**Who it is for**
- Freelance camera pilots who film indoors and close to people, and who want a craft that is built and set up when they buy it.
- We sell through specialist dealers, who also do the repairs from stock parts.

**What it is**
- A guarded four-rotor camera drone, flown by live video. It is sold without battery pack, strap and action camera.
- 300 a year, in the middle of the market: price counts nearly as much as flying.

**What it must take**
- 4-inch class propellers from dealers' stock
- A 6S pack (22.2 V, 220 g, about 75 mm long) with an XT60 plug and a 15 mm strap
- An action camera of 150 g on the usual three-finger mount with an M5 bolt
- A digital video set: camera 20 mm wide with M2 side threads; 8 W transmitter, 32 × 30 × 10 mm, with four M2 threads on a 25.5 mm square; two SMA antennas
- 2.4 GHz control, satellite positioning, and a buzzer for finding it after a crash

**Targets**
- Fits a 280 × 280 mm square in plan
- Under 900 g in flight, with pack and action camera
- Full thrust at least 3 times that weight
- 5 minutes of gentle flight
- Touches a flat wall at 1 m/s with no contact to blades or flight camera lens, and no damage
- Flight camera tilts by hand from level to at least 30° up, and stays there
- No blades in either camera's picture, and no visible frame shake
- A propeller changes with one spanner, guards in place
- Works from 0 to 40 °C, in dry weather and light wind

**Who makes it**
- We have assembly and soldering benches, a lathe, a small mill, a router and printers. Regular suppliers do moulding, sheet metal, castings, laser cutting, anodising and circuit boards.

The designer's answer:

## What 900 g and a wall ask for

I budget 360 g for the dry craft. With the 220 g pack and the 150 g camera it flies at 730 g, or 7.2 N.

- Hover: 7.2 / 4 = 1.8 N a rotor.
- Full thrust: about 8 N a rotor is expected; I design the structure for 9 N.
- Climb: 4 × 8 / 7.16 = 4.5 g. The pack then presses with 10 N and the action camera with 7 N.
- Wall at 1 m/s: ½ × 0.73 × 1² = 0.37 J. Stopped in 3 mm, that is about 120 N on average.

## Where the blades go

| Choice | Taken | Alternative | Why it loses |
|---|---|---|---|
| Rotor side | Motors hang under one plate | Motors on top | Motor and stud stand 28.5 mm high. On top they would reach z = 71.5 and need a guard above that, with the action camera higher still |
| Guard | Two levels of open rings, 28 mm apart | Closed duct walls | A wall 28 mm high catches side wind over the whole width, and needs a tip gap much finer than 4 mm to repay it in thrust |
| Plates | Phenolic laminate, 3 mm | Carbon laminate | Carbon is about six times as stiff, but it costs more, conducts, and shadows the antennas |

Hanging the motors has another gain: thrust presses each motor base against the plate, so its screws don't carry the lift.

The propellers are 104 mm across and turn in 112 mm openings, which leaves 4 mm at the tips. Along the outside the rings are 4 mm wide. With motors 120 mm apart, the front and rear openings on each side leave an 8 mm spar between them, and the craft is 120 + 2 × 60 = 240 mm wide. A flat wall meets the rings 8 mm outside the blade tips.

The 28 mm bay also holds the electronics. The transmitter's top is at z = 19 and the flight controller's plugs end at about z = 22.9, so nearly 4 mm stays free between them. The board screws reach lower, but end beside the transmitter.

## Five spokes to each motor

Two inner spokes, 5 × 3 mm, run to the centre of the plate; three of 3.2 mm run to the ring. If the inner pair took all the thrust, the stress would be 9 × 56 / (2 × 5 × 3² / 6) = 34 MPa, against roughly 100 MPa for the laminate. The motor would rise 9 × 56³ / (3 × 10,000 × 22.5) = 2.3 mm. The ring, the outer spokes and the lower guards share that load, so the real figure is lower. Stiffness is still the weak side of this choice.

## Rotor drive

- Speed: full thrust needs about 32,000 rpm. An 1850 KV motor runs to 1850 × 22.2 = 41,000 rpm unloaded. Hover needs 32,000 × √(1.8 / 8) = 15,200 rpm.
- Torque: hover takes about 0.02 N m, against 0.05 rated. Full speed takes up to 0.1, which is the peak: 0.1 / 0.0052 = 19 A.
- Reducer: none; the propeller sits on the bell.
- Bearings: two of 4 × 9 × 4 mm. The 9 N of thrust is small against their static rating of about 220 N.
- Pack current: 4 × 0.1 × 3350 rad/s / 22.2 V = 60 A before losses. The flight controller eases the throttles at 60 A, so full thrust on all four rotors will be trimmed to about 7 N each.

M3 × 6 screws pass the 3 mm plate and end flush with the 3 mm motor base, 1 mm short of the windings.

## A camera that tilts but isn't hit first

The flight camera turns on two M2 screws between aluminium cheeks. Wave washers press it against their pads. At 5 N a washer the friction is about 2 × 5 × 0.2 × 2 = 4 N mm. At 4.5 g the camera needs under 2 N mm if its centre of mass is within 5 mm of the pivot. Its hood meets the pads at 0 and 35°.

The cheeks slope forward to a chin. With the craft level, the lens barrel stays at least 3 mm behind it over the whole tilt. A chin 2 mm shorter would leave almost nothing at 5° nose-down with the camera tilted fully up; this one leaves 2 mm there.

## Cooling 8 W under the belly

The transmitter is screwed to a finned aluminium plate, which also ties the two lower guards together. Nine fins and the plate's underside give about 4,200 mm². At 50 W/m²K in the rotors' wash, that is 8 / (50 × 0.0042) = 38 K over the air. The plate lies just outside the four rotor discs, so the 50 is a guess: its temperature in hover has to be measured and compared with the transmitter's limit.

## Pieces and processes at 300 a year

| Piece | Material | Process | What it asks of the shape |
|---|---|---|---|
| Top plate, 2 lower guards | Phenolic laminate | Routed | Rounded inner corners; four countersinks in the top plate; one guard shape, turned over for the other side |
| Belly plate | Aluminium 6061-T6 | Milled, anodised, laser-marked | 4.1 mm between fins, for cutter and screw heads; a flat at each end for the hot-surface mark |
| 2 cheeks, 2 strap guides | Aluminium 6061-T6 | Milled, anodised | Flat profiles with few depths |
| Camera mount, cradle, holders, cable guides | PA12 | Powder printed | Seats 0.4 mm wide of their units |
| 4 feet | TPU | Injection moulded | 2° draft, open bore |
| Battery pad | Rubber | Cut from sheet | Flat, 2 mm |
| Insulating sheet | PET | Laser cut | Flat, 0.5 mm |
| Speed and flight controllers | FR4 | Etched and assembled | 25.5 mm hole square |

The 1,200 feet a year take the landings, and justify a small mould. The printed pieces come in small numbers and many shapes, so they get no tools. PA12 doesn't stretch round a part as rubber does, so the GPS snaps in, and the aerials, buzzer and capacitor get a dab of silicone.

Bought: motors, propellers, standoffs, camera, transmitter, antennas, receiver, GPS, buzzer, capacitor, socket, label, ties and screws.

## Leads near turning blades

- Two battery leads run forward under the rear spine to the speed controller.
- Three leads from each motor are taped to an inner spoke.
- The camera's lead is tied under two open tongues. Its edge is 4 mm from the centreline and the blade tips come to 8 mm. Slack behind the camera allows the tilt.
- Antenna coax is tied to the spar standoffs.
- The flight controller's leads are plugged. GPS and receiver share one pin-out, so a swap does no harm.

## Assembly and repair

1. Battery pad, label, motors, receiver and insulating sheet go on the top plate.
2. The speed controller follows with its capacitor and socket; motor leads are soldered; the flight controller hangs below on grommets.
3. Antennas, aerials, buzzer and GPS go on in their holders.
4. Standoffs, strap guides, action camera mount, then the flight camera between its cheeks.
5. Lower guards, belly plate with the transmitter, and feet.
6. Propellers last, from below.

One M5 nut holds each propeller. The propeller passes the guard opening once no blade points at the foot, whose inner end is 51.5 mm from the motor's axis.

## Check against the brief

The model below still lacks the finger lattice, which holds up its release.

| Target | Verdict |
|---|---|
| 280 × 280 mm | Met: 240 × 249 mm, from cheek chins to aerial holders |
| Under 900 g | Met on estimate: 730 g. If the dry craft came out at 400 g, it would be 770 g. The finger lattice isn't in these sums; it must then weigh less than 130 g |
| 3 times its weight | To be tested: about 4 expected within the 60 A limit |
| 5 minutes | To be tested: a 1.1 Ah pack, 80% used at about 8 A with losses, gives 6.6 minutes of hover |
| Wall at 1 m/s | Clearances met with the craft level: 8 mm to the blades, 3 mm to the lens. At 5° nose-down, with the camera tilted fully up, the lens keeps 2 mm. The chins reach 5 mm ahead of the level lens barrel, 14 mm to each side, so a very wide picture may show them. Nose-down contact, the picture and damage are to be tested |
| Tilt to 30° | Range met: 0 to 35°. Hold to be tested |
| No blades in picture | Flight camera met: the middle of its lens's front is at least 5 mm ahead of the blade tips over the whole tilt. Action camera to be tested with its lens |
| No frame shake | To be tested |
| One spanner | Met as drawn: one 8 mm nut, and the 104 mm propeller passes the 112 mm opening when turned clear of the foot |
| 0 to 40 °C, light wind | To be tested |
| Interfaces | Met by size: M5 propeller studs, XT60 socket, M5 fork, 20 mm between the flight camera's pads, 25.5 mm transmitter square, two SMA jacks, and 16 mm strap slots with a strap up to 2 mm thick; its grip on the pack is to be tested (see below) |
| Middle price | Not costed: parts and bench hours have to be added up before release |
| Repair by dealers | Not shown: a motor comes out below after its propeller, tape, four screws and three solder joints, which are reached with the belly plate off, but the list of stock parts and the repair times have to be worked out |
| Filming close to people | Missed: a finger can reach the blades (see below) |

The weak spots, which I accept where no change is named:

- **Soft plates.** If shake or crash tests fail, the same outlines go to carbon.
- **Open guards.** They keep off walls, but a finger passes the 28 mm gap. A light lattice must close it round the outside of each rotor, too fine for a finger to reach the blades. The openings above and below each rotor let a finger in too, with the blades about 18 and 10 mm inside, so it must cover these as well. Its mesh and fixing, how it passes the cheeks, antennas and battery leads, and how a propeller still comes out below, have to be worked out; its weight, side wind and lost thrust have to be tested.
- **Balance.** The strap crosses at the centre, so a 75 mm pack can sit about 30 mm behind it. The action camera is 88 mm ahead. The load is then (150 × 88 − 220 × 30) / 730 = 9 mm forward, and the front rotors carry about 15% more than the average.
- **Pack seat.** The strap crosses two board screws, and a third lies under the pack. Heads 2 mm high would lift the pack's front end above the pad and press into it from below, so all four are countersunk flush with the plate. There are no spare holes 3.5 mm outside them, as the countersinks would break into these. The other screw heads under the pack are 1.65 mm high, below the 2 mm pad, so with a strap up to 2 mm thick the pack lies flat. The strap's grip on the pack's last 15 mm has to be pull-tested.
- **Heat on the ground.** Speed controller and transmitter need the rotors' wash, so long bench runs need a fan. In still air, at about 10 W/m²K, the belly plate would reach 8 / (10 × 0.0042) = 190 K over the air and burn a hand. So the flight controller keeps the transmitter off while the motors are stopped; the pilot has no picture until a switch on the radio turns it on for take-off, for 60 s at a time. Plate and transmitter take up about 30 J/K, so those 60 s add 8 × 60 / 30 = 16 K, which makes 56 °C on a 40 °C day. A second turn straight after adds as much again. After a flight at 40 °C the plate is already at 40 + 38 = 78 °C, and a turn with a fresh pack straight after takes it to 78 + 16 = 94 °C. So a hot-surface mark 8 mm high is lasered into its anodising beside each outermost fin, its tip outward. Whoever lifts the craft off the floor can't see that side, so a label of 25 × 6 mm on the top plate, ahead of the pack, says "Hot underneath".
- **No fuse.** A blown one would drop the craft. The arming switch stops the motors, and unplugging isolates it.

design.py (build123d, millimetres) builds the pieces and their assembly, and ends with product, the parts list, where each made piece names the folder of its shop programs. Its other words: bodies: what moves as one, the first standing still; joins: how the copies of a body hold; joints: a tree, each at 0 in the pose drawn; holds_by: the pair that keeps a setting, or hand, or load; flexible: thin and springy; stops: copies that meet at the end of a range; cables: drawn only; order: each copy with the way it comes from, and how far; show: about six seconds of the product at work; in_place: wound, tied or threaded where it sits; carries: the load of its use; yearly: how many are made in a year; spec: the ratings, loads, sizes and flows of such a product; drives: what moves each axis; tools: tool points with their payload; balances: it walks, flies, swims or balances. Part 1 of 2:

FILE: design.py
import math

from build123d import *



# Levels
FOOT_H = 9
GUARD_T = 3
BELLY_T = 2
PLATE_T = 3
BAY_H = 28
Z_POST = FOOT_H + GUARD_T
Z_UNDER = Z_POST + BAY_H
Z_TOP = Z_UNDER + PLATE_T
Z_BELLY = FOOT_H - BELLY_T

# Clearance holes and routed corners
M2_CLEAR, M25_CLEAR, M3_CLEAR = 2.2, 2.7, 3.2
CORNER_R = 1.1
SMALL_R = 0.8
LEAD_IN = 0.3
M2_PRINTED, M3_PRINTED = 2.5, 3.5
PRINT_GAP = 0.4  # across a seat in a printed holder

# Rings and spokes, about each motor
MOTOR_XY = 60
QUADRANTS = [(1, -1), (-1, -1), (-1, 1), (1, 1)]  # front left, front right, rear right, rear left
OPENING_R = 56
RING_R = 60
INNER_RING_R = 59.3
RIM_R = 60.5
RIM_ANGLES = (-25, 45, 115)
BOSS_R = 3.7
PAD_R = 13
SPOKE_W = 3.2
ARM_W = 5
ARM_ANGLE = 238
ARM_SHIFT = 3
SPOKE_FILLET = 3.5
MOTOR_SCREW_R = 8  # the 16 x 16 motor pattern: four M3 on a 16 mm circle
MOTOR_RELIEF_D = 5.5

# Side spars and the bridges outside them
WAIST_X = 111.3
WAIST_R = 70
BRIDGE_W = 3.9
SIDE_TIP = (111.8, 28.8)
SIDE_APEX_X, SIDE_APEX_R = 78, 3
SPAR_SCREW_X = 48
POD_SCREW_X = 71

# Centre of the top plate
STACK_PITCH = 25.5  # the 25.5 x 25.5 board pattern, M2, turned through 45 degrees
STACK_R = STACK_PITCH / math.sqrt(2)
STACK_PLACES = [(STACK_R, 0), (0, STACK_R), (-STACK_R, 0), (0, -STACK_R)]
STACK_SCREW_L, STACK_HEAD = 25, (4.4, 3.8)  # countersunk, flush under the pack: length over all; width of its cone at the plate's face, and of its rim
SPARE_PITCHES = (20, 30.5)  # the 20 x 20 and 30.5 x 30.5 board patterns, M3
STRAP_SCREW = (24.5, 11.6)
REAR_SCREW = (8.4, 31.2)
FRONT_SCREW = (7.5, -30.2)
TIE_HOLE = (-6.1, -33.7)

# Front spine
SPINE_HALF = 8.6
CHEVRON_X = (1.2, 6.5)
CHEVRON_Y, CHEVRON_H, CHEVRON_DROP, CHEVRON_PITCH, CHEVRONS = -36.8, 4.3, 4, 8.7, 4
FORK_SCREW = (5, -74.3)
FORK_EAR_R = 4.8
CHEEK_SCREW = (15.3, -103)
NOTCH_HALF, NOTCH_Y, NOTCH_R = 11, -98, 8
FRONT_Y = -110
FRONT_SWEEP = (14.5, 22)  # x of its centre, radius

# Rear spine
RAIL_X, RAIL_FROM = (14.6, 18), 35
DECK_HALF = 10.8
RAIL_SLOT_Y = (39.3, 92)
LEAD_WINDOW = [(-8.2, 39.3), (8.2, 39.3), (0, 56)]
TRUSS_WINDOW = [(2.6, 57.5), (7.3, 49.6), (7.3, 57.5)]
TIE_X, TIE_Y, TIE_SLOT = 7.4, (68, 78, 88), (1.6, 4)
SOCKET_Y = 100.4
SOCKET_WINDOW = (16.4, 8.6)  # passes the body of the XT60 socket
SOCKET_SCREW_X = 10.5
REAR_Y = 107.5
EAR_X = 13
AERIAL_AT = (17, 120.2)
AERIAL_SCREW = (21.6, 110)
AERIAL_D = 2
EAR_BAY = (27, 118, 3.8)

# Lower guard and belly plate
GUARD_TIP_R = 2
GUARD_FRONT_TIP = (8.2, -86.8)
GUARD_REAR_TIP = (10.4, 90.8)
GUARD_REAR_HOLE = (12, 99)
GUARD_LOBE = (80.8, 4.7, 3)
GUARD_REAR_SWEEP = (7, 132, 28)
GUARD_WINDOW = (86.5, 4.4, 2)
GUARD_SPAR_HALF = 3.2
GUARD_SPAR_X = (53.5, 75)
GUARD_BOSS_R = 4.4
BELLY_CORNER = (27, 15.5, 1.5)
BELLY_FINS = (9, 5.1, 1, 4.5)  # count, pitch, thickness, height
BELLY_SEAT_X = 22  # where the seats of its standoffs begin

# Standoffs
POST_D = 5
BELLY_POST_D, BELLY_POST_L = 4.5, 30
BELLY_SEAT_H = Z_UNDER - BELLY_POST_L - FOOT_H
POST_THREAD_L = 8
KNURL = (12, 0.2, 2)  # grooves, their depth, plain length at each end

# Strap guide, for a 15 mm strap
GUIDE_X = (2.5, 5.1)  # from its screws
GUIDE_HALF, GUIDE_TOP_HALF = 15.5, 9.7
GUIDE_H, GUIDE_SLOPE = 6.5, 30
GUIDE_SLOT = (16, 3)
GUIDE_EAR_R, GUIDE_EAR_T = 3, 1.6

# Flight camera and its cheeks
CAMERA_AHEAD = 5.5  # of the cheeks' screws
CAMERA_AT = (0, CHEEK_SCREW[1] - CAMERA_AHEAD, Z_POST + BAY_H / 2)
CAMERA_TILT, CAMERA_MOST = 15, 35
CAMERA_W, CAMERA_BACK = 20, 11.5
HOOD_W, HOOD_H, HOOD_Y, HOOD_BEVEL = 24, 18, (3, 8.5), 2
LENS_D, LENS_Y = 15, 11
CHEEK_POST = 6
CHEEK_X = (-1.6, 1.9)
CHEEK_R, CHEEK_SHOULDER = 3, 10  # radius of its front corners, and how far ahead the upper one's centre lies
CHEEK_CHIN = 18.5  # the lower one's: it meets a wall before the lens does, at any tilt, and with the craft 5 degrees nose-down
CHEEK_STOP_L, CHEEK_RELIEF = 6, 0.25
WAVE_WASHER = (5, M2_CLEAR, 0.5)  # keeps the tilt screws tight
CHEEK_WINDOW = (12.2, 9, 3)  # ahead, length, width

# Action camera mount: the usual three-finger fork with an M5 bolt
MOUNT_T = 2.5
MOUNT_BOSS_H = 4.5
MOUNT_EAR_R = 5
MOUNT_WAIST = (8.7, -82, 12)
MOUNT_FLARE = (30, -85, -18)  # centre and radius of the hollow behind the ears
MOUNT_BORE_D = 6.6
FINGER_T, FINGER_GAP, OUTER_FINGER_T = 2.8, 3.4, 3.9
FORK_Y, FORK_H, FORK_R, FORK_HOLE_D = -88, 11, 7.5, 5.5
FORK_BOSS = (10.2, 6.8, 5.8)  # reach in x, radius at its root and end
M5_NUT_AF, M5_NUT_H, FORK_POCKET = 8, 4.7, 4

# GPS and its cradle
GPS_X = 60
GPS_BOARD = (14, 18.4, 2)
GPS_PATCH = (13.4, 3)
CRADLE_WALL, CRADLE_FLOOR_Z, CRADLE_H = 1.4, 5, 10
CRADLE_EAR_R, CRADLE_EAR_T = 3.8, 3
CRADLE_LIP = (8, 1.3, 2.5)
CRADLE_FINGER = (11, 2.2, 0.6)  # length, height, slit round it
CRADLE_BARB = (2, 0.4)  # length at the finger's tip, and reach over the board
GPS_LEAD_Y, GPS_PLUG_WAY = 6, (5.6, 3.2)  # passes a JST SH plug

# Video antennas and their holders
POD_X, POD_D, POD_L, POD_Z = 88, 13, 17.8, 33
POD_CAP_L, POD_STEP, POD_SEAM = 5, 0.3, 0.4
SMA_D, SMA_PITCH, SMA_AF, SMA_HEX_T = 6.35, 0.706, 8, 2  # SMA bulkhead jack, 1/4-36
SMA_BARREL_L, SMA_SOCKET_L, SMA_FERRULE = 11, 7, (3.2, 6)
JACK_WALL, JACK_BLOCK = 3, (7, 11, 6)  # length, width and depth under the jack's axis
JACK_X = POD_X - SMA_HEX_T - JACK_WALL
HOLDER_T, HOLDER_HALF = 3.5, 5
HOLDER_NOSE = (69.4, 3.4)
HOLDER_HOLE = (78.5, 3.4)
HOLDER_SEAT = (4.4, 1.3)

# Receiver aerials and buzzer
WHIP_L, WHIP_CLEAR = 31, 10
AERIAL_L = PLATE_T + WHIP_CLEAR + WHIP_L
AERIAL_BOSS = (3.4, 3, 3.5)  # radius at its root and top, height
AERIAL_HOLDER_H = 4
AERIAL_HOLDER_R = (3, 4)
BUZZER_AT, BUZZER_D, BUZZER_H, BUZZER_DROP = (-15.5, 117.5), 9, 5.5, 6
BUZZER_GRIP = 3.5
HOLDER_WALL = 1.2

# Foot
FOOT_SPAN = (-9, 4.2)  # along the diagonal, from its screw
FOOT_W, FOOT_TAPER, FOOT_WEB = 13.5, 10, 3
FOOT_LIP_W, FOOT_BORE_D, FOOT_RIM_H, FOOT_DRAFT = 2, 6.4, 2, 2

# Battery pad
MAT_T = 2
MAT_OUTLINE = [(13, 35.6), (13.5, 39.6), (DECK_HALF, 39), (DECK_HALF, 92), (14.2, 94), (14.2, 107)]
MAT_GABLE = [(2, 57.2), (6.2, 51), (7.6, 51), (7.6, 59)]
MAT_GABLE_Y = 62
MAT_WINDOW = (16.4, 5)

# Motor 2504, from its mounting face toward the propeller
BASE_T, BASE_HUB_R, BASE_ARM_W = 3, 8.5, 5.6
TUBE_D, TUBE_H = 11, 11
BEARING_D, BEARING_W, BEARING_RACE_D, BEARING_Z = 9, 4, 5.6, (1.5, 7)  # size 684
SHAFT_D, SHAFT_END = 4, 14
STATOR_D, STATOR_Z, STATOR_H, SLOTS = 25, 5.5, 4, 12
YOKE_R, TOOTH_W, SHOE_T, SLOT_GAP = 6.9, 1.8, 0.9, 1.4
COIL_R, COIL_W, COIL_H = (7.2, 11.2), 3.6, 7
POLES, MAGNET_T, MAGNET_H, MAGNET_ARC, AIR_GAP = 14, 1.05, 6.5, 22, 0.15
BELL_D, BELL_SKIN, BELL_Z, BELL_TOP = 30, 0.5, (5, 13), 1.5
FLUX_RING_Z = 4
SEAT_D, SEAT_Z, STUD_L = 11, 14.5, 14
BELL_WINDOWS = 6
WASHER_T = 0.4
SLEEVE = (6.4, 2.8, 13)

# Propeller 4.1 x 2.5 inch. Rows: radius, leading edge, trailing edge, rise between them, thickness
HUB_D, HUB_H, HUB_BORE = 12, 7, 5.1
BLADE_ROWS = [(2, 4.4, -4.4, 2.6, 3.2), (8, 5.2, -5.6, 3.9, 2.6), (13, 6.2, -7.8, 4.8, 2), (20, 6.5, -9.4, 5, 1.5), (28, 6.2, -9.6, 4.6, 1.1),
              (36, 5.8, -8.8, 3.9, 0.9), (44, 5.4, -7.4, 2.9, 0.7), (51.7, 5, -5.6, 2.1, 0.6)]
BLADE_SECTION = [(0, 0), (0.08, 0.6), (0.3, 1), (0.6, 0.85), (0.85, 0.45), (1, 0)]  # share of the chord, and of the thickness
BLADE_EDGE = 0.3  # share of the thickness
BLADE_CAMBER, BLADE_MID, BLADE_FILLET = 0.03, 3.3, 1
BLADE_ANGLES = (50, 1, 95, 13)
Z_PROP = Z_UNDER - SEAT_Z - HUB_H

# Board stack, turned through 45 degrees
BOARD_T, BOARD_REACH = 1.6, 22
SHEET_T, SHEET_OVER, SHEET_TONGUE = 0.5, 1, (5, 35)
SPACER_D, SPACER_H, STACK_NUT_H = 4, 5, 3
GROMMET_D, GROMMET_H, GROMMET_NECK_D = 5, 6.5, 3.2
M2_NUT_H = 1.6
ESC_SIZE, ESC_TAB = 44, (11.5, 30.8)
PHASE_PITCH, PHASE_OUT = 6.6, 19.8
BATTERY_PAD, CAPACITOR_PAD_Y = (3.3, 26.2), 29
FC_SIZE = 36
FC_GPS_AT, FC_RX_AT, FC_BUZZER_AT, FC_VIDEO_AT, FC_LINK_AT = -4.2, 4.2, 4.5, -3.5, 0
ESC_LINK_AT = (-3.6, 0.3)
SOCKET_H, SOCKET_MOUTH, SOCKET_PITCH = 3, 3, 1  # JST SH
Z_SPACER = Z_UNDER - SHEET_T - SPACER_H
Z_ESC = Z_SPACER - BOARD_T
Z_GROMMET = Z_ESC - STACK_NUT_H - GROMMET_H
Z_FC = Z_GROMMET + (GROMMET_H - BOARD_T) / 2

# Other electrics and their holders
VIDEO = (32, 30, 10)
VIDEO_PITCH = 25.5  # the usual M2 square of video units
VIDEO_FINS = (7, 3.4, 1.6, 1.5)  # count, pitch, width and depth of the grooves
RECEIVER, RECEIVER_Y = (13, 18, 3), 73
VIDEO_SOCKET = (9, 2.4, 3, 5)  # width, height and depth of its two sockets, and their height over its base
CAPACITOR_D, CAPACITOR_L, CAPACITOR_Y, CAPACITOR_DROP = 10, 16, 34, 9.8
CAPACITOR_LEG = (5, 0.6)  # pitch, diameter
CAPACITOR_BOSS_H, TROUGH_Y, TROUGH_LIP, KEEL_W, KEEL_T = 4.5, (31.5, 39.5), 3.8, 6, 2.5
HANGER_R, HANGER_H = 3.5, 5.5
INSERT_D, INSERT_L = 4, 4
CAMERA_LEAD_D, CAMERA_LEAD_X = 2.6, 2.7
CAMERA_LEAD_SAG = (10, 4)  # the lowest point of its slack, behind and below its plug
TONGUE_L, TONGUE_T, TONGUE_KNOB = 3.5, 2, 1.2
XT60_BODY, XT60_FLANGE, XT60_PITCH, XT60_PIN_D = (15.8, 8.2, 9.5), (27, 10, 3.5), 7.2, 3.5
XT60_MOUTH = PLATE_T + MAT_T  # over its flange: flush with the pad, so that the whole plug can be gripped
TIE_W, TIE_T = 2.5, 1
COAX_D, COAX_ASIDE, COAX_TIE_Z = 1.2, 3.2, 22
TAPE_FROM, TAPE_L, TAPE_T = 40.5, 12, 0.3
PHASE_WIRE_D, BATTERY_WIRE_D, CORE_D, CORE_STEP = 1.6, 3.4, 0.8, 0.85
Z_CAPACITOR = Z_UNDER - CAPACITOR_DROP
FORWARD, BACK, DOWN = (0, -1, 0), (0, 1, 0), (0, 0, -1)


def polar(radius, angle, centre=(0, 0)):
    return centre[0] + radius * math.cos(math.radians(angle)), centre[1] + radius * math.sin(math.radians(angle))


def both_sides(x, y):
    return [(x, y), (-x, y)]


def four_ways(x, y):
    return [(sx * x, sy * y) for sx, sy in QUADRANTS]


def with_mirror(half):
    """The +x half of an outline, front to rear, closed by its mirror image."""
    return [*half, *((-x, *rest) for x, *rest in reversed(half))]


def belt(wheels):
    """The face inside a belt laid anticlockwise round wheels (x, y, r); a negative r is a hollow, 0 a sharp corner."""
    runs = []
    for (x0, y0, r0), (x1, y1, r1) in zip(wheels, [*wheels[1:], wheels[0]]):
        heading = math.degrees(math.atan2(y1 - y0, x1 - x0) - math.asin((r1 - r0) / math.hypot(x1 - x0, y1 - y0)))
        runs.append((polar(r0, heading - 90, (x0, y0)), polar(r1, heading - 90, (x1, y1)), heading))
    with BuildSketch() as face:
        with BuildLine():
            for (start, end, heading), (onward, _, _) in zip(runs, [*runs[1:], runs[0]]):
                Line(start, end)
                if math.dist(end, onward) > 1e-6:
                    TangentArc(end, onward, tangent=polar(1, heading))
        make_face()
    return face.sketch


def rounded(corners, radius):
    with BuildSketch() as face:
        with BuildLine():
            Polyline(corners, close=True)
        make_face()
        fillet(face.vertices(), radius)
    return face.sketch


MOTOR = (MOTOR_XY, MOTOR_XY)
RIM_SIDE, RIM_CORNER, RIM_END = (polar(RIM_R, angle, MOTOR) for angle in RIM_ANGLES)
RIM_PLACES = [place for boss in (RIM_SIDE, RIM_END) for place in four_ways(*boss)]
CORNER_PLACES = four_ways(*RIM_CORNER)
MOTOR_SCREW_PLACES = [polar(MOTOR_SCREW_R, 90 * k, motor) for motor in four_ways(*MOTOR) for k in range(4)]
ARM_START = polar(ARM_SHIFT, ARM_ANGLE + 90, MOTOR)


def rim_wheels():
    """The outside of the two rings at +x, front to rear."""
    rear = [(*RIM_SIDE, BOSS_R), (*MOTOR, RING_R), (*RIM_CORNER, BOSS_R), (*MOTOR, RING_R), (*RIM_END, BOSS_R)]
    return [*((x, -y, r) for x, y, r in reversed(rear)), (WAIST_X + WAIST_R, 0, -WAIST_R), *rear]


def side_window(apex):
    """The opening between two rings and their bridge."""
    x, y = SIDE_TIP
    return belt([*apex, (MOTOR_XY, -MOTOR_XY, -INNER_RING_R), (x, -y, CORNER_R), (WAIST_X + WAIST_R, 0, -WAIST_R - BRIDGE_W),
                 (x, y, CORNER_R), (*MOTOR, -INNER_RING_R)])


def rotor_windows(front):
    """The five openings between the spokes of one motor, drawn in the quarter +x +y."""
    with BuildSketch() as windows:
        if front:
            with Locations((SPINE_HALF, RAIL_FROM + 1)):
                Circle(ARM_W)  # squares the corner between spine and arm
        with Locations(MOTOR):
            Circle(OPENING_R)
            Circle(PAD_R, mode=Mode.SUBTRACT)
            for angle in RIM_ANGLES:
                Rectangle(RING_R, SPOKE_W, rotation=angle, align=(Align.MIN, Align.CENTER), mode=Mode.SUBTRACT)
        for start, angle in ((ARM_START, ARM_ANGLE), (ARM_START[::-1], 90 - ARM_ANGLE)):
            with Locations(start):
                Rectangle(RING_R, ARM_W, rotation=angle, align=(Align.MIN, Align.CENTER), mode=Mode.SUBTRACT)
        with Locations((0, 0 if front else RAIL_FROM)):
            Rectangle(SPINE_HALF if front else RAIL_X[1], 2 * RING_R, align=(Align.MIN, Align.MIN), mode=Mode.SUBTRACT)
        if front:
            with Locations((FORK_SCREW[0], -FORK_SCREW[1])):
                Circle(FORK_EAR_R, mode=Mode.SUBTRACT)
        sharp = [(v.X, v.Y) for v in windows.vertices()]
        for x, y in sharp:
            at_pad, at_rail = math.dist((x, y), MOTOR) < 2 * PAD_R, abs(x - RAIL_X[1]) < 0.01 and y < MOTOR_XY
            fillet(windows.vertices().sort_by_distance((x, y, 0))[0], CORNER_R if at_pad else 2 * CORNER_R if at_rail else SPOKE_FILLET)
    return windows.sketch


def top_plate_holes():
    """Drilled holes, by diameter."""
    spare = [place for pitch in SPARE_PITCHES for place in four_ways(pitch / 2, pitch / 2)]
    return {
        M2_CLEAR: [*STACK_PLACES, TIE_HOLE, *both_sides(POD_SCREW_X, 0), *both_sides(*AERIAL_SCREW), *both_sides(*AERIAL_AT), *both_sides(SOCKET_SCREW_X, SOCKET_Y)],
        M25_CLEAR: four_ways(*STRAP_SCREW),
        M3_CLEAR: [*RIM_PLACES, *CORNER_PLACES, *MOTOR_SCREW_PLACES, *both_sides(SPAR_SCREW_X, 0), *both_sides(*REAR_SCREW), *both_sides(*FRONT_SCREW),
                   *both_sides(*FORK_SCREW), *both_sides(*CHEEK_SCREW), *spare],
        MOTOR_RELIEF_D: four_ways(*MOTOR)}


def guard_holes():
    return {M2_CLEAR: [GUARD_REAR_HOLE],
            M3_CLEAR: [*(p for p in RIM_PLACES + CORNER_PLACES if p[0] > 0), CHEEK_SCREW, (SPAR_SCREW_X, 0)]}


def belly_holes():
    return {M2_CLEAR: four_ways(VIDEO_PITCH / 2, VIDEO_PITCH / 2), M25_CLEAR: four_ways(*STRAP_SCREW), M3_CLEAR: both_sides(SPAR_SCREW_X, 0)}


def make_top_plate():
    lip_r = 2.5
    outline = with_mirror([
        (NOTCH_HALF - NOTCH_R, NOTCH_Y - NOTCH_R, -NOTCH_R), (NOTCH_HALF + lip_r, FRONT_Y + lip_r, lip_r),
        (FRONT_SWEEP[0], FRONT_Y - FRONT_SWEEP[1], -FRONT_SWEEP[1]), *rim_wheels(),
        (*EAR_BAY[:2], -EAR_BAY[2]), (*AERIAL_AT, AERIAL_AT[0] - EAR_X), (EAR_X - CORNER_R, REAR_Y + CORNER_R, -CORNER_R)])
    inner, outer = CHEVRON_X
    chevron = [(inner, -CHEVRON_DROP), (inner, -CHEVRON_DROP - CHEVRON_H), (outer, -CHEVRON_H), (outer, 0)]
    with BuildPart() as plate:
        extrude(belt(outline), PLATE_T)
        with BuildSketch() as openings:
            add(rotor_windows(front=True))
            mirror(about=Plane.XZ, mode=Mode.REPLACE)
            add(rotor_windows(front=False))
            add(side_window([(SIDE_APEX_X, 0, SIDE_APEX_R - 0.4)]))
            with Locations([(0, CHEVRON_Y - k * CHEVRON_PITCH) for k in range(CHEVRONS)]):
                add(rounded(chevron, SMALL_R))
            with Locations(((DECK_HALF + RAIL_X[0]) / 2, sum(RAIL_SLOT_Y) / 2)):
                RectangleRounded(RAIL_X[0] - DECK_HALF, RAIL_SLOT_Y[1] - RAIL_SLOT_Y[0], CORNER_R)
            add(rounded(TRUSS_WINDOW, SMALL_R))
            with Locations([(TIE_X, y) for y in TIE_Y]):
                SlotOverall(TIE_SLOT[1], TIE_SLOT[0], rotation=90)
            mirror(about=Plane.YZ)
            add(rounded(LEAD_WINDOW, SMALL_R))
            with Locations((0, SOCKET_Y)):
                RectangleRounded(*SOCKET_WINDOW, SMALL_R)
        extrude(amount=PLATE_T, both=True, mode=Mode.SUBTRACT)
        for diameter, places in top_plate_holes().items():
            with Locations(places):
                Hole(diameter / 2)
        with Locations([(*place, PLATE_T) for place in STACK_PLACES]):
            CounterSinkHole(2 / 2, STACK_HEAD[0] / 2, counter_sink_angle=90)
    return plate.part


def make_lower_guard():
    lobe_x, lobe_y, lobe_r = GUARD_LOBE
    hollow = 2.5
    spar = [(*MOTOR, -OPENING_R), (lobe_x, lobe_y, lobe_r), *((x, GUARD_SPAR_HALF + hollow, -hollow) for x in GUARD_SPAR_X[::-1])]
    outline = [(*GUARD_FRONT_TIP, GUARD_TIP_R), (*CHEEK_SCREW, BOSS_R), *rim_wheels(), (*GUARD_REAR_SWEEP[:2], -GUARD_REAR_SWEEP[2]),
               (*GUARD_REAR_HOLE, BOSS_R), (*GUARD_REAR_TIP, GUARD_TIP_R),
               *spar, (SPAR_SCREW_X, 0, GUARD_BOSS_R), *((x, -y, r) for x, y, r in reversed(spar))]
    x, y, r = GUARD_WINDOW
    with BuildPart() as guard:
        extrude(belt(outline), GUARD_T)
        extrude(side_window([(x, y, r), (x, -y, r)]), GUARD_T, mode=Mode.SUBTRACT)
        for diameter, places in guard_holes().items():
            with Locations(places):
                Hole(diameter / 2)
    return guard.part


def belly_plan():
    x, y, r = BELLY_CORNER
    hollow = 4
    return belt(with_mirror([(x - r, r - y, r), (x + hollow, -GUARD_SPAR_HALF - hollow, -hollow), (SPAR_SCREW_X, 0, GUARD_BOSS_R),
                             (x + hollow, GUARD_SPAR_HALF + hollow, -hollow), (x - r, y - r, r)]))


def make_belly_plate():
    """Ties the two guards together, and is the heat sink of the video unit: its fins stand in the open air under the craft.
    A hot-surface mark is lasered into the anodising beside each outermost fin, its tip outward."""
    count, pitch, thickness, height = BELLY_FINS
    x, y, _ = BELLY_CORNER
    with BuildPart() as belly:
        extrude(belly_plan(), BELLY_T)
        with BuildSketch(Plane.XY.offset(BELLY_T)):
            with Locations(both_sides((BELLY_SEAT_X + x) / 2, 0)):
                Rectangle(x - BELLY_SEAT_X, 2 * y)
            add(belly_plan(), mode=Mode.INTERSECT)
        extrude(amount=BELLY_SEAT_H)
        with BuildSketch():
            with GridLocations(pitch, 0, count, 1):
                Rectangle(thickness, 2 * y)
        extrude(amount=-height)
        for diameter, places in belly_holes().items():
            with Locations(places):
                Hole(diameter / 2)
    return belly.part


def guide_plan():
    inner, outer = GUIDE_X
    y, hollow, edge = STRAP_SCREW[1], 1.6, 0.5
    rear = [(outer - edge, GUIDE_HALF - edge, edge), (inner, GUIDE_HALF - edge, edge), (0, y, GUIDE_EAR_R), (inner - hollow, y - GUIDE_EAR_R - hollow - 0.1, -hollow)]
    return belt([*rear, *((x, -y, r) for x, y, r in reversed(rear))])


def make_strap_guide():
    end_h = GUIDE_H - (GUIDE_HALF - GUIDE_TOP_HALF) * math.tan(math.radians(GUIDE_SLOPE))
    with BuildPart() as guide:
        with BuildSketch(Plane.YZ.offset(GUIDE_X[0])):
            Polygon(*with_mirror([(GUIDE_HALF, 0), (GUIDE_HALF, end_h), (GUIDE_TOP_HALF, GUIDE_H)]), align=None)
        extrude(amount=GUIDE_X[1] - GUIDE_X[0])
        Box(2 * GUIDE_X[1], 2 * GUIDE_HALF, GUIDE_EAR_T, align=(Align.CENTER, Align.CENTER, Align.MIN))
        extrude(guide_plan(), GUIDE_H, mode=Mode.INTERSECT)
        Box(4 * GUIDE_X[1], GUIDE_SLOT[0], 2 * GUIDE_SLOT[1], mode=Mode.SUBTRACT)
        with Locations((0, STRAP_SCREW[1]), (0, -STRAP_SCREW[1])):
            Hole(M25_CLEAR / 2)
    return guide.part


def cheek_profile():
    """Seen from the side: y along, z up, about the middle of the post."""
    half = BAY_H / 2
    return belt([(CHEEK_POST / 2, half, 0), (-CHEEK_SHOULDER, half - CHEEK_R, CHEEK_R), (-CHEEK_CHIN, CHEEK_R - half, CHEEK_R), (CHEEK_POST / 2, -half, 0)])


def cheek_stop():
    """The pad that the camera turns on: the hood meets its flanks at both ends of the tilt."""
    r, heel = HOOD_Y[0] - 0.05, 1
    pivot = (-CAMERA_AHEAD, 0)
    upper = polar(CHEEK_STOP_L, 90 - CAMERA_MOST, polar(r - heel, 180 - CAMERA_MOST, pivot))
    lower = (pivot[0] - r + heel, -CHEEK_STOP_L)
    return belt([(CHEEK_POST / 2, lower[1] - heel, 0), (CHEEK_POST / 2, upper[1] + heel, 0), (*upper, heel), (*pivot, r - CHEEK_RELIEF), (*lower, heel)])


def make_left_cheek():
    pad_x = CAMERA_W / 2 - CHEEK_SCREW[0]
    with BuildPart() as cheek:
        with BuildSketch(Plane.YZ.offset(CHEEK_X[0])):
            add(cheek_profile())
            with Locations((-CHEEK_WINDOW[0], 0)):
                SlotOverall(*CHEEK_WINDOW[1:], rotation=90, mode=Mode.SUBTRACT)
        extrude(amount=CHEEK_X[1] - CHEEK_X[0])
        Box(CHEEK_POST, CHEEK_POST, BAY_H)
        with BuildSketch(Plane.YZ.offset(pad_x)):
            add(cheek_stop())
        extrude(amount=CHEEK_X[0] - pad_x)
        with Locations(Plane.YZ):
            with Locations((-CAMERA_AHEAD, 0)):
                Hole(M2_CLEAR / 2)
        with Locations(Plane.XY.offset(BAY_H / 2), (-Plane.XY).offset(BAY_H / 2)):
            Hole(3 / 2, POST_THREAD_L)  # M3
            Hole(2.5 / 2, POST_THREAD_L + 2)
    return cheek.part


def make_right_cheek():
    with BuildPart() as cheek:
        add(make_left_cheek())
        mirror(about=Plane.YZ, mode=Mode.REPLACE)
    return cheek.part


def make_camera_mount():
    waist_x, waist_y, waist_r = MOUNT_WAIST
    notch = (NOTCH_HALF - 0.7 - NOTCH_R, NOTCH_Y - NOTCH_R, -NOTCH_R + 0.1)
    fork_half = FINGER_T / 2 + FINGER_GAP + OUTER_FINGER_T
    with BuildPart() as mount:
        extrude(belt(with_mirror([notch, (*CHEEK_SCREW, MOUNT_EAR_R), MOUNT_FLARE, (waist_x + waist_r, waist_y, -waist_r), (*FORK_SCREW, FORK_EAR_R - 0.3)])), MOUNT_T)
        with BuildSketch():
            with Locations(both_sides(*FORK_SCREW)):
                Circle(FORK_EAR_R - 0.5)
            with Locations(both_sides(*CHEEK_SCREW)):
                Circle(MOUNT_EAR_R - 0.2)
        extrude(amount=MOUNT_BOSS_H)
        with BuildSketch(Plane.YZ):
            add(belt([(FORK_Y - FORK_R - 1, MOUNT_T, 0), (FORK_Y + FORK_R + 1, MOUNT_T, 0), (FORK_Y, FORK_H, FORK_R)]))
        extrude(amount=fork_half - 0.1, both=True)
        with Locations(Location((fork_half - 0.1, FORK_Y, FORK_H), (0, 90, 0)), Location((0.1 - fork_half, FORK_Y, FORK_H), (0, -90, 0))):
            Cone(*FORK_BOSS[1:], FORK_BOSS[0] - fork_half, align=(Align.CENTER, Align.CENTER, Align.MIN))
        with Locations([(x, FORK_Y, MOUNT_T) for x, _ in both_sides((FINGER_T + FINGER_GAP) / 2, 0)]):
            Box(FINGER_GAP, 2 * FORK_R + 2.2, 2 * FORK_H, align=(Align.CENTER, Align.CENTER, Align.MIN), mode=Mode.SUBTRACT)
        with Locations(Location((0, FORK_Y, FORK_H), (0, 90, 0))):
            Hole(FORK_HOLE_D / 2)
        with BuildSketch(Plane.YZ.offset(-FORK_BOSS[0])):
            with Locations((FORK_Y, FORK_H)):
                RegularPolygon((M5_NUT_AF + PRINT_GAP) / 2, 6, major_radius=False)  # the nut of the camera's bolt is bonded in here
        extrude(amount=FORK_POCKET, mode=Mode.SUBTRACT)
        with Locations([(x, y, MOUNT_BOSS_H) for x, y in both_sides(*FORK_SCREW) + both_sides(*CHEEK_SCREW)]):
            CounterBoreHole(M3_PRINTED / 2, MOUNT_BORE_D / 2, MOUNT_BOSS_H - MOUNT_T)
    return mount.part


def make_gps_cradle():
    width, length = GPS_BOARD[0] + 2 * CRADLE_WALL, GPS_BOARD[1] + 2 * CRADLE_WALL
    spar_half = MOTOR_XY - OPENING_R + 0.3
    foot_end = HOLDER_NOSE[0] - HOLDER_NOSE[1] - GPS_X - 0.3
    (finger_l, finger_h, slit), (barb_l, barb_reach) = CRADLE_FINGER, CRADLE_BARB
    wall_y, tip_y, board_top = (GPS_BOARD[1] + PRINT_GAP) / 2, GPS_BOARD[1] / 2 - barb_reach, CRADLE_FLOOR_Z + GPS_BOARD[2] + 0.1
    with BuildPart() as cradle:
        with BuildSketch(Plane.XY.offset(CRADLE_FLOOR_Z - HOLDER_WALL)):
            RectangleRounded(width, length, 1)
        extrude(amount=CRADLE_H - CRADLE_FLOOR_Z + HOLDER_WALL)
        with BuildSketch():
            with Locations((-width / 2, 0)):
                Rectangle(foot_end + width / 2, 2 * (spar_half + CRADLE_LIP[1]), align=(Align.MIN, Align.CENTER))
        extrude(amount=CRADLE_FLOOR_Z - HOLDER_WALL)
        with BuildSketch():
            with GridLocations(0, 2 * spar_half + CRADLE_LIP[1], 1, 2):
                Rectangle(*CRADLE_LIP[:2])  # lips that hug the spar
        extrude(amount=-CRADLE_LIP[2])
        with BuildSketch():
            with Locations(((SPAR_SCREW_X - GPS_X) / 2, 0)):
                SlotCenterToCenter(GPS_X - SPAR_SCREW_X, 2 * CRADLE_EAR_R)
        extrude(amount=CRADLE_EAR_T)
        with Locations((0, 0, CRADLE_FLOOR_Z)):
            Box(GPS_BOARD[0] + PRINT_GAP, GPS_BOARD[1] + PRINT_GAP, CRADLE_H, align=(Align.CENTER, Align.CENTER, Align.MIN), mode=Mode.SUBTRACT)
        with Locations((-width / 2, GPS_LEAD_Y, CRADLE_FLOOR_Z)):
            Box(3 * CRADLE_WALL, *GPS_PLUG_WAY, align=(Align.CENTER, Align.CENTER, Align.MIN), mode=Mode.SUBTRACT)
        # A finger in each end wall snaps over the board; they point opposite ways, so that their barbs hold it across a diagonal
        root_x = GPS_BOARD[0] / 2
        for turn in (0, 180):
            with BuildSketch(Plane.XZ.rotated((0, 0, turn))):
                with Locations((root_x, CRADLE_FLOOR_Z + slit + finger_h / 2)):
                    Rectangle(finger_l + slit, finger_h + 2 * slit, align=(Align.MAX, Align.CENTER))
                    Rectangle(finger_l, finger_h, align=(Align.MAX, Align.CENTER), mode=Mode.SUBTRACT)
            extrude(amount=-length, mode=Mode.SUBTRACT)
            with BuildSketch(Plane.YZ.rotated((0, 0, turn)).offset(root_x - finger_l)):
                Polygon((tip_y, board_top), (wall_y, board_top), (wall_y, CRADLE_FLOOR_Z + slit + finger_h), (tip_y, board_top + 0.1), align=None)
            extrude(amount=barb_l)
        with Locations((SPAR_SCREW_X - GPS_X, 0)):
            Hole(M3_PRINTED / 2)
    return cradle.part


def make_antenna_holder():
    end, axis_z, hook_z = JACK_X + JACK_WALL, POD_Z - Z_TOP, -PLATE_T - 0.3
    length, width, depth = JACK_BLOCK
    flank = [(HOLDER_HOLE[0] + 2, 4 - HOLDER_HALF, 4), (end - 1.2, 1.2 - HOLDER_HALF, 1.2)]
    with BuildPart() as holder:
        extrude(belt([(HOLDER_NOSE[0], 0, HOLDER_NOSE[1]), *flank, *((x, -y, r) for x, y, r in reversed(flank))]), HOLDER_T)
        chamfer(holder.faces().sort_by(Axis.Z)[-1].edges(), 0.6)
        extrude(belt([(SIDE_APEX_X, 0, SIDE_APEX_R - 0.7), (end - 1, 2 - HOLDER_HALF, 1), (end - 1, HOLDER_HALF - 2, 1)]), hook_z)
        with BuildSketch(Plane.XY.offset(hook_z)):
            with Locations((end - length / 2, 0)):
                RectangleRounded(length, width, 0.8)  # its shoulders hook under the two rings
        extrude(amount=axis_z - depth - hook_z)
        with BuildSketch(Plane.YZ.offset(JACK_X)):
            with Locations((0, axis_z)):
                RegularPolygon((SMA_AF + PRINT_GAP) / 2, 6, major_radius=False, rotation=30)
        extrude(amount=-length, mode=Mode.SUBTRACT)
        with Locations(Location((end, 0, axis_z), (0, 90, 0))):
            Hole((SMA_D + PRINT_GAP) / 2)
        with Locations((HOLDER_HOLE[0], 0, HOLDER_T)):
            Hole(HOLDER_HOLE[1] / 2, HOLDER_T + 1)
        with Locations((POD_SCREW_X, 0, HOLDER_T)):
            CounterBoreHole(M2_PRINTED / 2, HOLDER_SEAT[0] / 2, HOLDER_SEAT[1])
    return holder.part


def make_aerial_holder():
    reach = math.dist(AERIAL_SCREW, AERIAL_AT)
    with BuildPart() as holder:
        extrude(belt([(0, 0, AERIAL_HOLDER_R[0]), (reach, 0, AERIAL_HOLDER_R[1])]), AERIAL_HOLDER_H)
        fillet(holder.faces().sort_by(Axis.Z)[-1].edges(), 0.8)
        with Locations((reach, 0, AERIAL_HOLDER_H - 0.8)):
            Cone(*AERIAL_BOSS, align=(Align.CENTER, Align.CENTER, Align.MIN))
        Hole(M2_PRINTED / 2)
        with Locations(Location((reach, 0, 0), (180, 0, 0))):
            CounterSinkHole((AERIAL_D + PRINT_GAP) / 2, (AERIAL_D + PRINT_GAP) / 2 + LEAD_IN, counter_sink_angle=90)
    return holder.part


def make_buzzer_holder():
    cup = (BUZZER_AT[0] + AERIAL_SCREW[0], BUZZER_AT[1] - AERIAL_SCREW[1])
    with BuildPart() as holder:
        with BuildSketch(Plane.XY.offset(-BUZZER_DROP)):
            add(belt([(0, 0, AERIAL_HOLDER_R[0] + 0.3), (*cup, BUZZER_D / 2 + HOLDER_WALL)]))
        extrude(amount=-BUZZER_GRIP)
        Cylinder(AERIAL_HOLDER_R[0], BUZZER_DROP, align=(Align.CENTER, Align.CENTER, Align.MAX))
        with Locations((*cup, -BUZZER_DROP)):
            Cylinder(BUZZER_D / 2 + HOLDER_WALL - 0.1, BUZZER_H + HOLDER_WALL, align=(Align.CENTER, Align.CENTER, Align.MAX))
            CounterBoreHole(BUZZER_D / 2 - 1.5, (BUZZER_D + PRINT_GAP) / 2, BUZZER_H)  # the buzzer stands on its floor
        Hole(M2_PRINTED / 2)
    return holder.part


def make_foot():
    inner, outer = FOOT_SPAN
    slope = math.tan(math.radians(FOOT_DRAFT))
    with BuildPart() as foot:
        for depth in (0, FOOT_RIM_H):
            with BuildSketch(Plane.XY.offset(-depth)):
                with Locations(((inner + outer) / 2, 0)):
                    RectangleRounded(outer - inner - 2 * depth * slope, FOOT_W - 2 * depth * slope, 1.5)
        with BuildSketch(Plane.XY.offset(-FOOT_H)):
            RectangleRounded(2 * (outer - FOOT_H * slope), FOOT_TAPER, 1.5)  # sole
        loft(ruled=True)
        with BuildSketch():
            with Locations((-RIM_R, 0)):
                Circle(OPENING_R - PRINT_GAP)
                Circle(OPENING_R - PRINT_GAP - FOOT_LIP_W, mode=Mode.SUBTRACT)
            Rectangle(-2 * inner, FOOT_W - 1, mode=Mode.INTERSECT)  # lip inside the ring, which keeps it from turning
        extrude(amount=GUARD_T, taper=FOOT_DRAFT)
        with Locations((0, 0, -FOOT_WEB)):
            Cone(FOOT_BORE_D / 2 + (FOOT_H - FOOT_WEB) * slope, FOOT_BORE_D / 2, FOOT_H - FOOT_WEB, align=(Align.CENTER, Align.CENTER, Align.MAX), mode=Mode.SUBTRACT)
        Hole(M3_CLEAR / 2)
    return foot.part


def hanger(screw_x, height):
    """Two bosses for heat-set inserts, with a bar between them, hanging from z = 0."""
    with BuildPart() as bar:
        with BuildSketch():
            SlotCenterToCenter(2 * screw_x, 2 * HANGER_R)
        extrude(amount=-height)
        with Locations(both_sides(screw_x, 0)):
            CounterBoreHole(M3_PRINTED / 2, INSERT_D / 2, INSERT_L)
    return bar.part


def make_capacitor_holder():
    """A trough that slides over the can from behind, with lips over it and a stop at its end; the battery leads lie above the lips."""
    inner = (CAPACITOR_D + PRINT_GAP) / 2
    outer, end = inner + HOLDER_WALL, CAPACITOR_Y + CAPACITOR_L + PRINT_GAP / 2
    across = lambda y: Plane.XZ.offset(REAR_SCREW[1] - y)
    with BuildPart() as holder:
        add(hanger(REAR_SCREW[0], CAPACITOR_BOSS_H))
        with BuildSketch(across(TROUGH_Y[1])):
            with Locations((0, -CAPACITOR_DROP)):
                Circle(outer)
                Rectangle(2 * outer, CAPACITOR_DROP, align=(Align.CENTER, Align.MIN))
        extrude(amount=TROUGH_Y[1] - TROUGH_Y[0])
        with BuildSketch(across(end + KEEL_T)):
            with Locations((0, -CAPACITOR_DROP)):
                Rectangle(KEEL_W, inner + KEEL_T, align=(Align.CENTER, Align.MAX))
        extrude(amount=end + KEEL_T - TROUGH_Y[0])
        with BuildSketch(across(end)):
            with Locations((0, -CAPACITOR_DROP)):
                Circle(inner)
            Rectangle(2 * inner, 2 * (CAPACITOR_DROP - TROUGH_LIP))
        extrude(amount=2 * CAPACITOR_L, mode=Mode.SUBTRACT)
    return holder.part


def cable_guide(screw_x, way):
    """The camera's lead is laid under the tongue, which points along y in this way, and is tied to it clear of the front propellers."""
    with BuildPart() as guide:
        add(hanger(screw_x, HANGER_H))
        with Locations((CAMERA_LEAD_X, way * (HANGER_R + TONGUE_L / 2), -HANGER_H)):
            Box(CAMERA_LEAD_D, TONGUE_L, TONGUE_T, align=(Align.CENTER, Align.CENTER, Align.MIN))
            with Locations((0, way * (TONGUE_L + TONGUE_KNOB) / 2)):
                Box(CAMERA_LEAD_D, TONGUE_KNOB, TONGUE_T + TONGUE_KNOB, align=(Align.CENTER, Align.CENTER, Align.MIN))
    return guide.part


def make_cable_guide():
    return cable_guide(FRONT_SCREW[0], -1)


def make_front_cable_guide():
    return cable_guide(FORK_SCREW[0], 1)


def make_battery_pad():
    with BuildPart() as mat:
        with BuildSketch():
            add(rounded(with_mirror(MAT_OUTLINE), 0.5))
            add(rounded(LEAD_WINDOW, SMALL_R), mode=Mode.SUBTRACT)
            add(rounded([*MAT_GABLE, (0, MAT_GABLE_Y), *((-x, y) for x, y in reversed(MAT_GABLE))], 0.5), mode=Mode.SUBTRACT)
            with Locations([(0, y) for y in TIE_Y]):
                RectangleRounded(*MAT_WINDOW, SMALL_R, mode=Mode.SUBTRACT)
            with Locations((0, SOCKET_Y)):
                RectangleRounded(*SOCKET_WINDOW, SMALL_R, mode=Mode.SUBTRACT)
                SlotCenterToCenter(2 * SOCKET_SCREW_X, 4.2, mode=Mode.SUBTRACT)
        extrude(amount=MAT_T)
    return mat.part


def board_point(x, y):
    """A place of the craft in the boards' own frame."""
    return (x + y) / math.sqrt(2), (y - x) / math.sqrt(2)


def diamond(size, reach, tab=()):
    """A square that stands on a corner, with its corners cut off; a tab is the +x half of its own outline, front to rear."""
    diagonal = size / math.sqrt(2)
    half = diagonal - reach
    rear = [(tab[0][0], diagonal - tab[0][0]), *tab] if tab else [(half, reach)]
    return with_mirror([(half, -reach), (reach, -half), (reach, half), *rear])


def board(outline, hole_d):
    with BuildPart() as blank:
        extrude(rounded([board_point(*corner) for corner in outline], 1), BOARD_T)
        with GridLocations(STACK_PITCH, STACK_PITCH, 2, 2):
            Hole(hole_d / 2)
    return blank.part


def make_speed_controller():
    return board(diamond(ESC_SIZE, BOARD_REACH, [ESC_TAB]), M2_CLEAR)


def make_flight_controller():
    return board(diamond(FC_SIZE, BOARD_REACH), GROMMET_NECK_D)


def make_insulating_sheet():
    shoulder = REAR_SCREW[1] - HANGER_R - PRINT_GAP
    tab = [(ESC_TAB[0] + SHEET_OVER, shoulder), (SHEET_TONGUE[0], shoulder), SHEET_TONGUE]
    with BuildPart() as sheet:
        extrude(rounded(diamond(ESC_SIZE + 2 * SHEET_OVER, BOARD_REACH + SHEET_OVER, tab), 1), SHEET_T)
        with Locations(STACK_PLACES):
            Hole(M2_CLEAR / 2)
    return sheet.part


# Bought parts

def ring(outside, inside, height, z=0):
    with BuildPart() as part:
        with BuildSketch(Plane.XY.offset(z)):
            Circle(outside / 2)
            Circle(inside / 2, mode=Mode.SUBTRACT)
        extrude(amount=height)
    return part.part


def standoff(diameter, length, thread, core):
    grooves, depth, plain = KNURL
    with BuildPart() as post:
        Cylinder(diameter / 2, length, align=(Align.CENTER, Align.CENTER, Align.MIN))
        chamfer(post.edges().filter_by(GeomType.CIRCLE), LEAD_IN)
        with BuildSketch(Plane.XY.offset(plain)):
            with PolarLocations(diameter / 2, grooves, 180 / grooves):
                RegularPolygon(depth, 4)
        extrude(amount=length - 2 * plain, mode=Mode.SUBTRACT)
        Hole(core / 2)
        with Locations(Plane.XY.offset(length), -Plane.XY):
            CounterSinkHole(thread / 2, thread / 2 + 0.1, POST_THREAD_L, 90)
    return post.part


def make_rim_standoff():
    return standoff(POST_D, BAY_H, 3, 2.5)


def make_belly_standoff():
    return standoff(BELLY_POST_D, BELLY_POST_L, 2.5, 2.05)


def blade_line(row, side):
    """Points along the chord, leading edge first: the upper face (side 1) or the lower (-1)."""
    _, lead, trail, rise, thick = row
    points = []
    for t, fullness in BLADE_SECTION:
        camber = 4 * t * (1 - t) * BLADE_CAMBER * (lead - trail)
        half = thick * (BLADE_EDGE + (1 - BLADE_EDGE) * fullness) / 2
        points.append((lead + t * (trail - lead), BLADE_MID + (0.5 - t) * rise + camber + side * half))
    return points


def make_propeller_ccw():
    """Three blades that lift when they turn anticlockwise, seen from above."""
    with BuildPart() as blade:
        for row in BLADE_ROWS:
            upper, lower = blade_line(row, 1), blade_line(row, -1)
            with BuildSketch(Plane.YZ.offset(row[0])):
                with BuildLine():
                    Spline(upper)
                    Line(upper[-1], lower[-1])
                    Spline(lower[::-1])
                    Line(lower[0], upper[0])
                make_face()
        loft()
    with BuildPart() as prop:
        Cylinder(HUB_D / 2, HUB_H, rotation=(0, 0, 60), align=(Align.CENTER, Align.CENTER, Align.MIN))
        with PolarLocations(0, 3):
            add(blade.part)
        fillet(prop.edges(Select.NEW), BLADE_FILLET)
        with Locations((0, 0, HUB_H)):
            CounterSinkHole(HUB_BORE / 2, HUB_BORE / 2 + LEAD_IN, counter_sink_angle=90)  # for the M5 stud
    return prop.part


def make_propeller_cw():
    with BuildPart() as prop:
        add(make_propeller_ccw())
        mirror(about=Plane.XZ, mode=Mode.REPLACE)
    return prop.part


def make_motor_base():
    with BuildPart() as base:
        with BuildSketch():
            Circle(BASE_HUB_R)
            for angle in (45, -45):
                SlotCenterToCenter(2 * MOTOR_SCREW_R + 1, BASE_ARM_W, rotation=angle)
            with Locations((BASE_HUB_R, 0)):
                Rectangle(3, SLEEVE[0])  # seat of the lead sleeve
        extrude(amount=BASE_T)
        Cylinder(TUBE_D / 2, TUBE_H, align=(Align.CENTER, Align.CENTER, Align.MIN))
        with Locations((0, 0, TUBE_H)):
            CounterBoreHole(BEARING_D / 2 - 0.6, BEARING_D / 2, BEARING_W)
        Cylinder(BEARING_D / 2, 2 * (BEARING_Z[0] + BEARING_W), mode=Mode.SUBTRACT)
        with PolarLocations(MOTOR_SCREW_R, 4, 45):
            Hole(3 / 2)
    return base.part


def make_motor_core():
    with BuildPart() as core:
        with BuildSketch(Plane.XY.offset(STATOR_Z)):
            Circle(STATOR_D / 2)
            Circle(STATOR_D / 2 - SHOE_T, mode=Mode.SUBTRACT)
            with PolarLocations(STATOR_D / 2, SLOTS, 180 / SLOTS):
                Rectangle(4 * SHOE_T, SLOT_GAP, mode=Mode.SUBTRACT)
            with PolarLocations(0, SLOTS):
                Rectangle(STATOR_D / 2 - SHOE_T / 2, TOOTH_W, align=(Align.MIN, Align.CENTER))
            Circle(YOKE_R)
            Circle(TUBE_D / 2, mode=Mode.SUBTRACT)
        extrude(amount=STATOR_H)
    return core.part


def make_motor_windings():
    middle = STATOR_Z + STATOR_H / 2
    with BuildPart() as coil:
        with BuildSketch(Plane.YZ.offset(COIL_R[0])):
            with Locations((0, middle)):
                RectangleRounded(COIL_W, COIL_H, 1.4)
                Rectangle(TOOTH_W, STATOR_H, mode=Mode.SUBTRACT)
        extrude(amount=COIL_R[1] - COIL_R[0])
    with BuildPart() as windings:
        add(ring(2 * COIL_R[0] + 1, 2 * COIL_R[0] - 1.4, 0.8, middle - COIL_H / 2 + 0.3))  # the links between the coils
        with PolarLocations(0, SLOTS):
            add(coil.part)
    return windings.part


def make_motor_lead_sleeve():
    with BuildPart() as sleeve:
        with BuildSketch(Plane.YZ.offset(BASE_HUB_R + 1.5)):
            with Locations((0, BASE_T / 2)):
                RectangleRounded(*SLEEVE[:2], 1.3)
                SlotOverall(3 * PHASE_WIRE_D + 0.6, PHASE_WIRE_D + 0.4, mode=Mode.SUBTRACT)
        extrude(amount=SLEEVE[2])
    return sleeve.part


def make_motor_outer_race():
    return ring(BEARING_D, BEARING_RACE_D + 0.2, BEARING_W)


def make_motor_inner_race():
    return ring(BEARING_RACE_D, SHAFT_D, BEARING_W)


def make_motor_bell():
    roof = BELL_Z[1] - BELL_TOP
    with BuildPart() as bell:
        with BuildSketch(Plane.XZ):
            Polygon((SHAFT_D / 2, TUBE_H), (BEARING_RACE_D / 2, TUBE_H), (BEARING_RACE_D / 2, roof), (BELL_D / 2 - BELL_SKIN, roof),
                    (BELL_D / 2 - BELL_SKIN, BELL_Z[0]), (BELL_D / 2, BELL_Z[0]), (BELL_D / 2, BELL_Z[1] - 0.8), (BELL_D / 2 - 0.8, BELL_Z[1]),
                    (SEAT_D / 2 + 1, BELL_Z[1]), (SEAT_D / 2, SEAT_Z), (5 / 2, SEAT_Z), (5 / 2, SEAT_Z + STUD_L - 0.5), (2, SEAT_Z + STUD_L),
                    (0, SEAT_Z + STUD_L), (0, SHAFT_END), (SHAFT_D / 2, SHAFT_END), align=None)
        revolve(axis=Axis.Z)
        with BuildSketch(Plane.XY.offset(roof)) as windows:
            Circle(STATOR_D / 2)
            Circle(SEAT_D / 2 + 1.5, mode=Mode.SUBTRACT)
            with PolarLocations(0, BELL_WINDOWS):
                Rectangle(BELL_D, 2.2, align=(Align.MIN, Align.CENTER), mode=Mode.SUBTRACT)
            fillet(windows.vertices(), 1)
        extrude(amount=BELL_TOP, mode=Mode.SUBTRACT)
    return bell.part

def make_motor_flux_ring():
    return ring(BELL_D - 2 * BELL_SKIN, STATOR_D + 2 * (AIR_GAP + MAGNET_T), BELL_Z[1] - BELL_TOP - FLUX_RING_Z, FLUX_RING_Z)


def make_motor_magnet():
    with BuildPart() as magnet:
        with BuildSketch(Plane.XZ):
            with Locations((STATOR_D / 2 + AIR_GAP, STATOR_Z + STATOR_H / 2)):
                Rectangle(MAGNET_T, MAGNET_H, align=(Align.MIN, Align.CENTER))
        revolve(axis=Axis.Z, revolution_arc=MAGNET_ARC)
    return magnet.part


def make_motor_shaft():
    with BuildPart() as shaft:
        with BuildSketch(Plane.XY.offset(BEARING_Z[0])):
            Circle(SHAFT_D / 2)
        extrude(amount=SHAFT_END - BEARING_Z[0])
        with Locations((-Plane.XY).offset(-BEARING_Z[0])):
            Hole(2 / 2, 5)
    return shaft.part


def make_motor_washer():
    return ring(BEARING_RACE_D, 2, WASHER_T, BEARING_Z[0] - WASHER_T)


def button_screw(d, length):
    """ISO 7380."""
    head_d, head_h, key = {2: (3.5, 1.3, 1.3), 2.5: (4.7, 1.4, 1.5), 3: (5.7, 1.65, 2)}[d]
    with BuildPart() as screw:
        with BuildSketch(Plane.XZ):
            with BuildLine():
                Polyline((key * 0.65, head_h), (0, head_h), (0, -length), (0.38 * d, -length), (d / 2, 0.12 * d - length), (d / 2, 0), (head_d / 2, 0), (head_d / 2, 0.25))
                RadiusArc((head_d / 2, 0.25), (key * 0.65, head_h), -0.55 * head_d)
            make_face()
        revolve(axis=Axis.Z)
        with BuildSketch(Plane.XY.offset(head_h)):
            RegularPolygon(key / 2, 6, major_radius=False)
        extrude(amount=-0.65 * head_h, mode=Mode.SUBTRACT)
    return screw.part


def cap_screw(length):
    """ISO 4762, M2."""
    with BuildPart() as screw:
        Cylinder(3.8 / 2, 2, align=(Align.CENTER, Align.CENTER, Align.MIN))
        Cylinder(2 / 2, length, align=(Align.CENTER, Align.CENTER, Align.MAX))
        rims = screw.edges().filter_by(GeomType.CIRCLE).sort_by(Axis.Z)
        chamfer([rims[0], rims[-1]], 0.2)
        with BuildSketch(Plane.XY.offset(2)):
            RegularPolygon(1.5 / 2, 6, major_radius=False)
        extrude(amount=-1.1, mode=Mode.SUBTRACT)
    return screw.part


def countersunk_screw(length):
    """M2, with a hexagon socket; the top of its head at z = 0."""
    seat, rim = STACK_HEAD[0] / 2, STACK_HEAD[1] / 2
    with BuildPart() as screw:
        with BuildSketch(Plane.XZ):
            Polygon((0, 0), (0, -length), (0.8, -length), (1, 0.2 - length), (1, 1 - seat), (rim, rim - seat), (rim, 0), align=None)
        revolve(axis=Axis.Z)
        with BuildSketch():
            RegularPolygon(1.3 / 2, 6, major_radius=False)
        extrude(amount=-0.7, mode=Mode.SUBTRACT)
    return screw.part


def hex_nut(d, across_flats, height):
    with BuildPart() as nut:
        with BuildSketch():
            RegularPolygon(across_flats / 2, 6, major_radius=False)
            Circle(d / 2, mode=Mode.SUBTRACT)
        extrude(amount=height)
    return nut.part


def make_propeller_nut():
    with BuildPart() as nut:
        add(hex_nut(5, M5_NUT_AF, M5_NUT_H))
        Cylinder(7.5 / 2, 6.2, align=(Align.CENTER, Align.CENTER, Align.MIN))
        fillet(nut.edges().sort_by(Axis.Z)[-1], 0.6)
        Hole(5 / 2)
    return nut.part


def make_m2_lock_nut():
    with BuildPart() as nut:
        add(hex_nut(2, 4, M2_NUT_H))
        Cylinder(3.8 / 2, 2.2, align=(Align.CENTER, Align.CENTER, Align.MIN))
        fillet(nut.edges().sort_by(Axis.Z)[-1], 0.3)
        Hole(2 / 2)
    return nut.part


def make_grommet():
    with BuildPart() as grommet:
        add(ring(GROMMET_D, 2, GROMMET_H))
        chamfer(grommet.edges().filter_by(GeomType.CIRCLE).group_by(SortBy.RADIUS)[-1], 0.5)
        add(ring(2 * GROMMET_D, GROMMET_NECK_D, BOARD_T, (GROMMET_H - BOARD_T) / 2), mode=Mode.SUBTRACT)
    return grommet.part


def make_camera():
    """About its pivot, looking toward -y."""
    with BuildPart() as camera:
        with BuildSketch(Plane.XZ.offset(-CAMERA_BACK)):
            RectangleRounded(CAMERA_W, CAMERA_W, 3)
        extrude(amount=CAMERA_BACK + HOOD_Y[0])
        fillet(camera.faces().sort_by(Axis.Y)[-1].edges(), 2)
        with BuildSketch(Plane.XZ.offset(HOOD_Y[0])):
            RectangleRounded(HOOD_W, HOOD_H, 3)
        extrude(amount=HOOD_Y[1] - HOOD_Y[0])
        chamfer(camera.faces().sort_by(Axis.Y)[0].edges(), HOOD_BEVEL)
        with BuildSketch(Plane.XZ.offset(HOOD_Y[1])):
            Circle(LENS_D / 2 - 0.6)
        extrude(amount=LENS_Y - HOOD_Y[1])
        with Locations(Plane.XZ.offset(LENS_Y)):
            Hole(LENS_D / 2 - 2, 1)
        with Locations(Plane.YZ.offset(CAMERA_W / 2), (-Plane.YZ).offset(CAMERA_W / 2)):
            Hole(2 / 2, 4)  # M2
    return camera.part


def make_camera_lens():
    with BuildPart() as lens:
        with BuildSketch():
            with BuildLine():
                Polyline((0, -LENS_Y - 0.4), (0, 1 - LENS_Y), (LENS_D / 2 - 2, 1 - LENS_Y), (LENS_D / 2 - 2, 0.6 - LENS_Y))
                TangentArc((0, -LENS_Y - 0.4), (LENS_D / 2 - 2, 0.6 - LENS_Y), tangent=(1, 0))
            make_face()
        revolve(axis=Axis.Y)
    return lens.part


def make_video_unit():
    count, pitch, width, depth = VIDEO_FINS
    with BuildPart() as unit:
        with BuildSketch():
            RectangleRounded(*VIDEO[:2], 2)
        extrude(amount=VIDEO[2])
        with Locations((0, 0, VIDEO[2])):
            with GridLocations(pitch, 0, count, 1):
                Box(width, VIDEO[1], 2 * depth, mode=Mode.SUBTRACT)
        with Locations([(0, end * VIDEO[1] / 2, VIDEO_SOCKET[3]) for end in (1, -1)]):
            Box(VIDEO_SOCKET[0], 2 * VIDEO_SOCKET[2], VIDEO_SOCKET[1], mode=Mode.SUBTRACT)
        with Locations(-Plane.XY):
            with GridLocations(VIDEO_PITCH, VIDEO_PITCH, 2, 2):
                Hole(2 / 2, 5)
    return unit.part
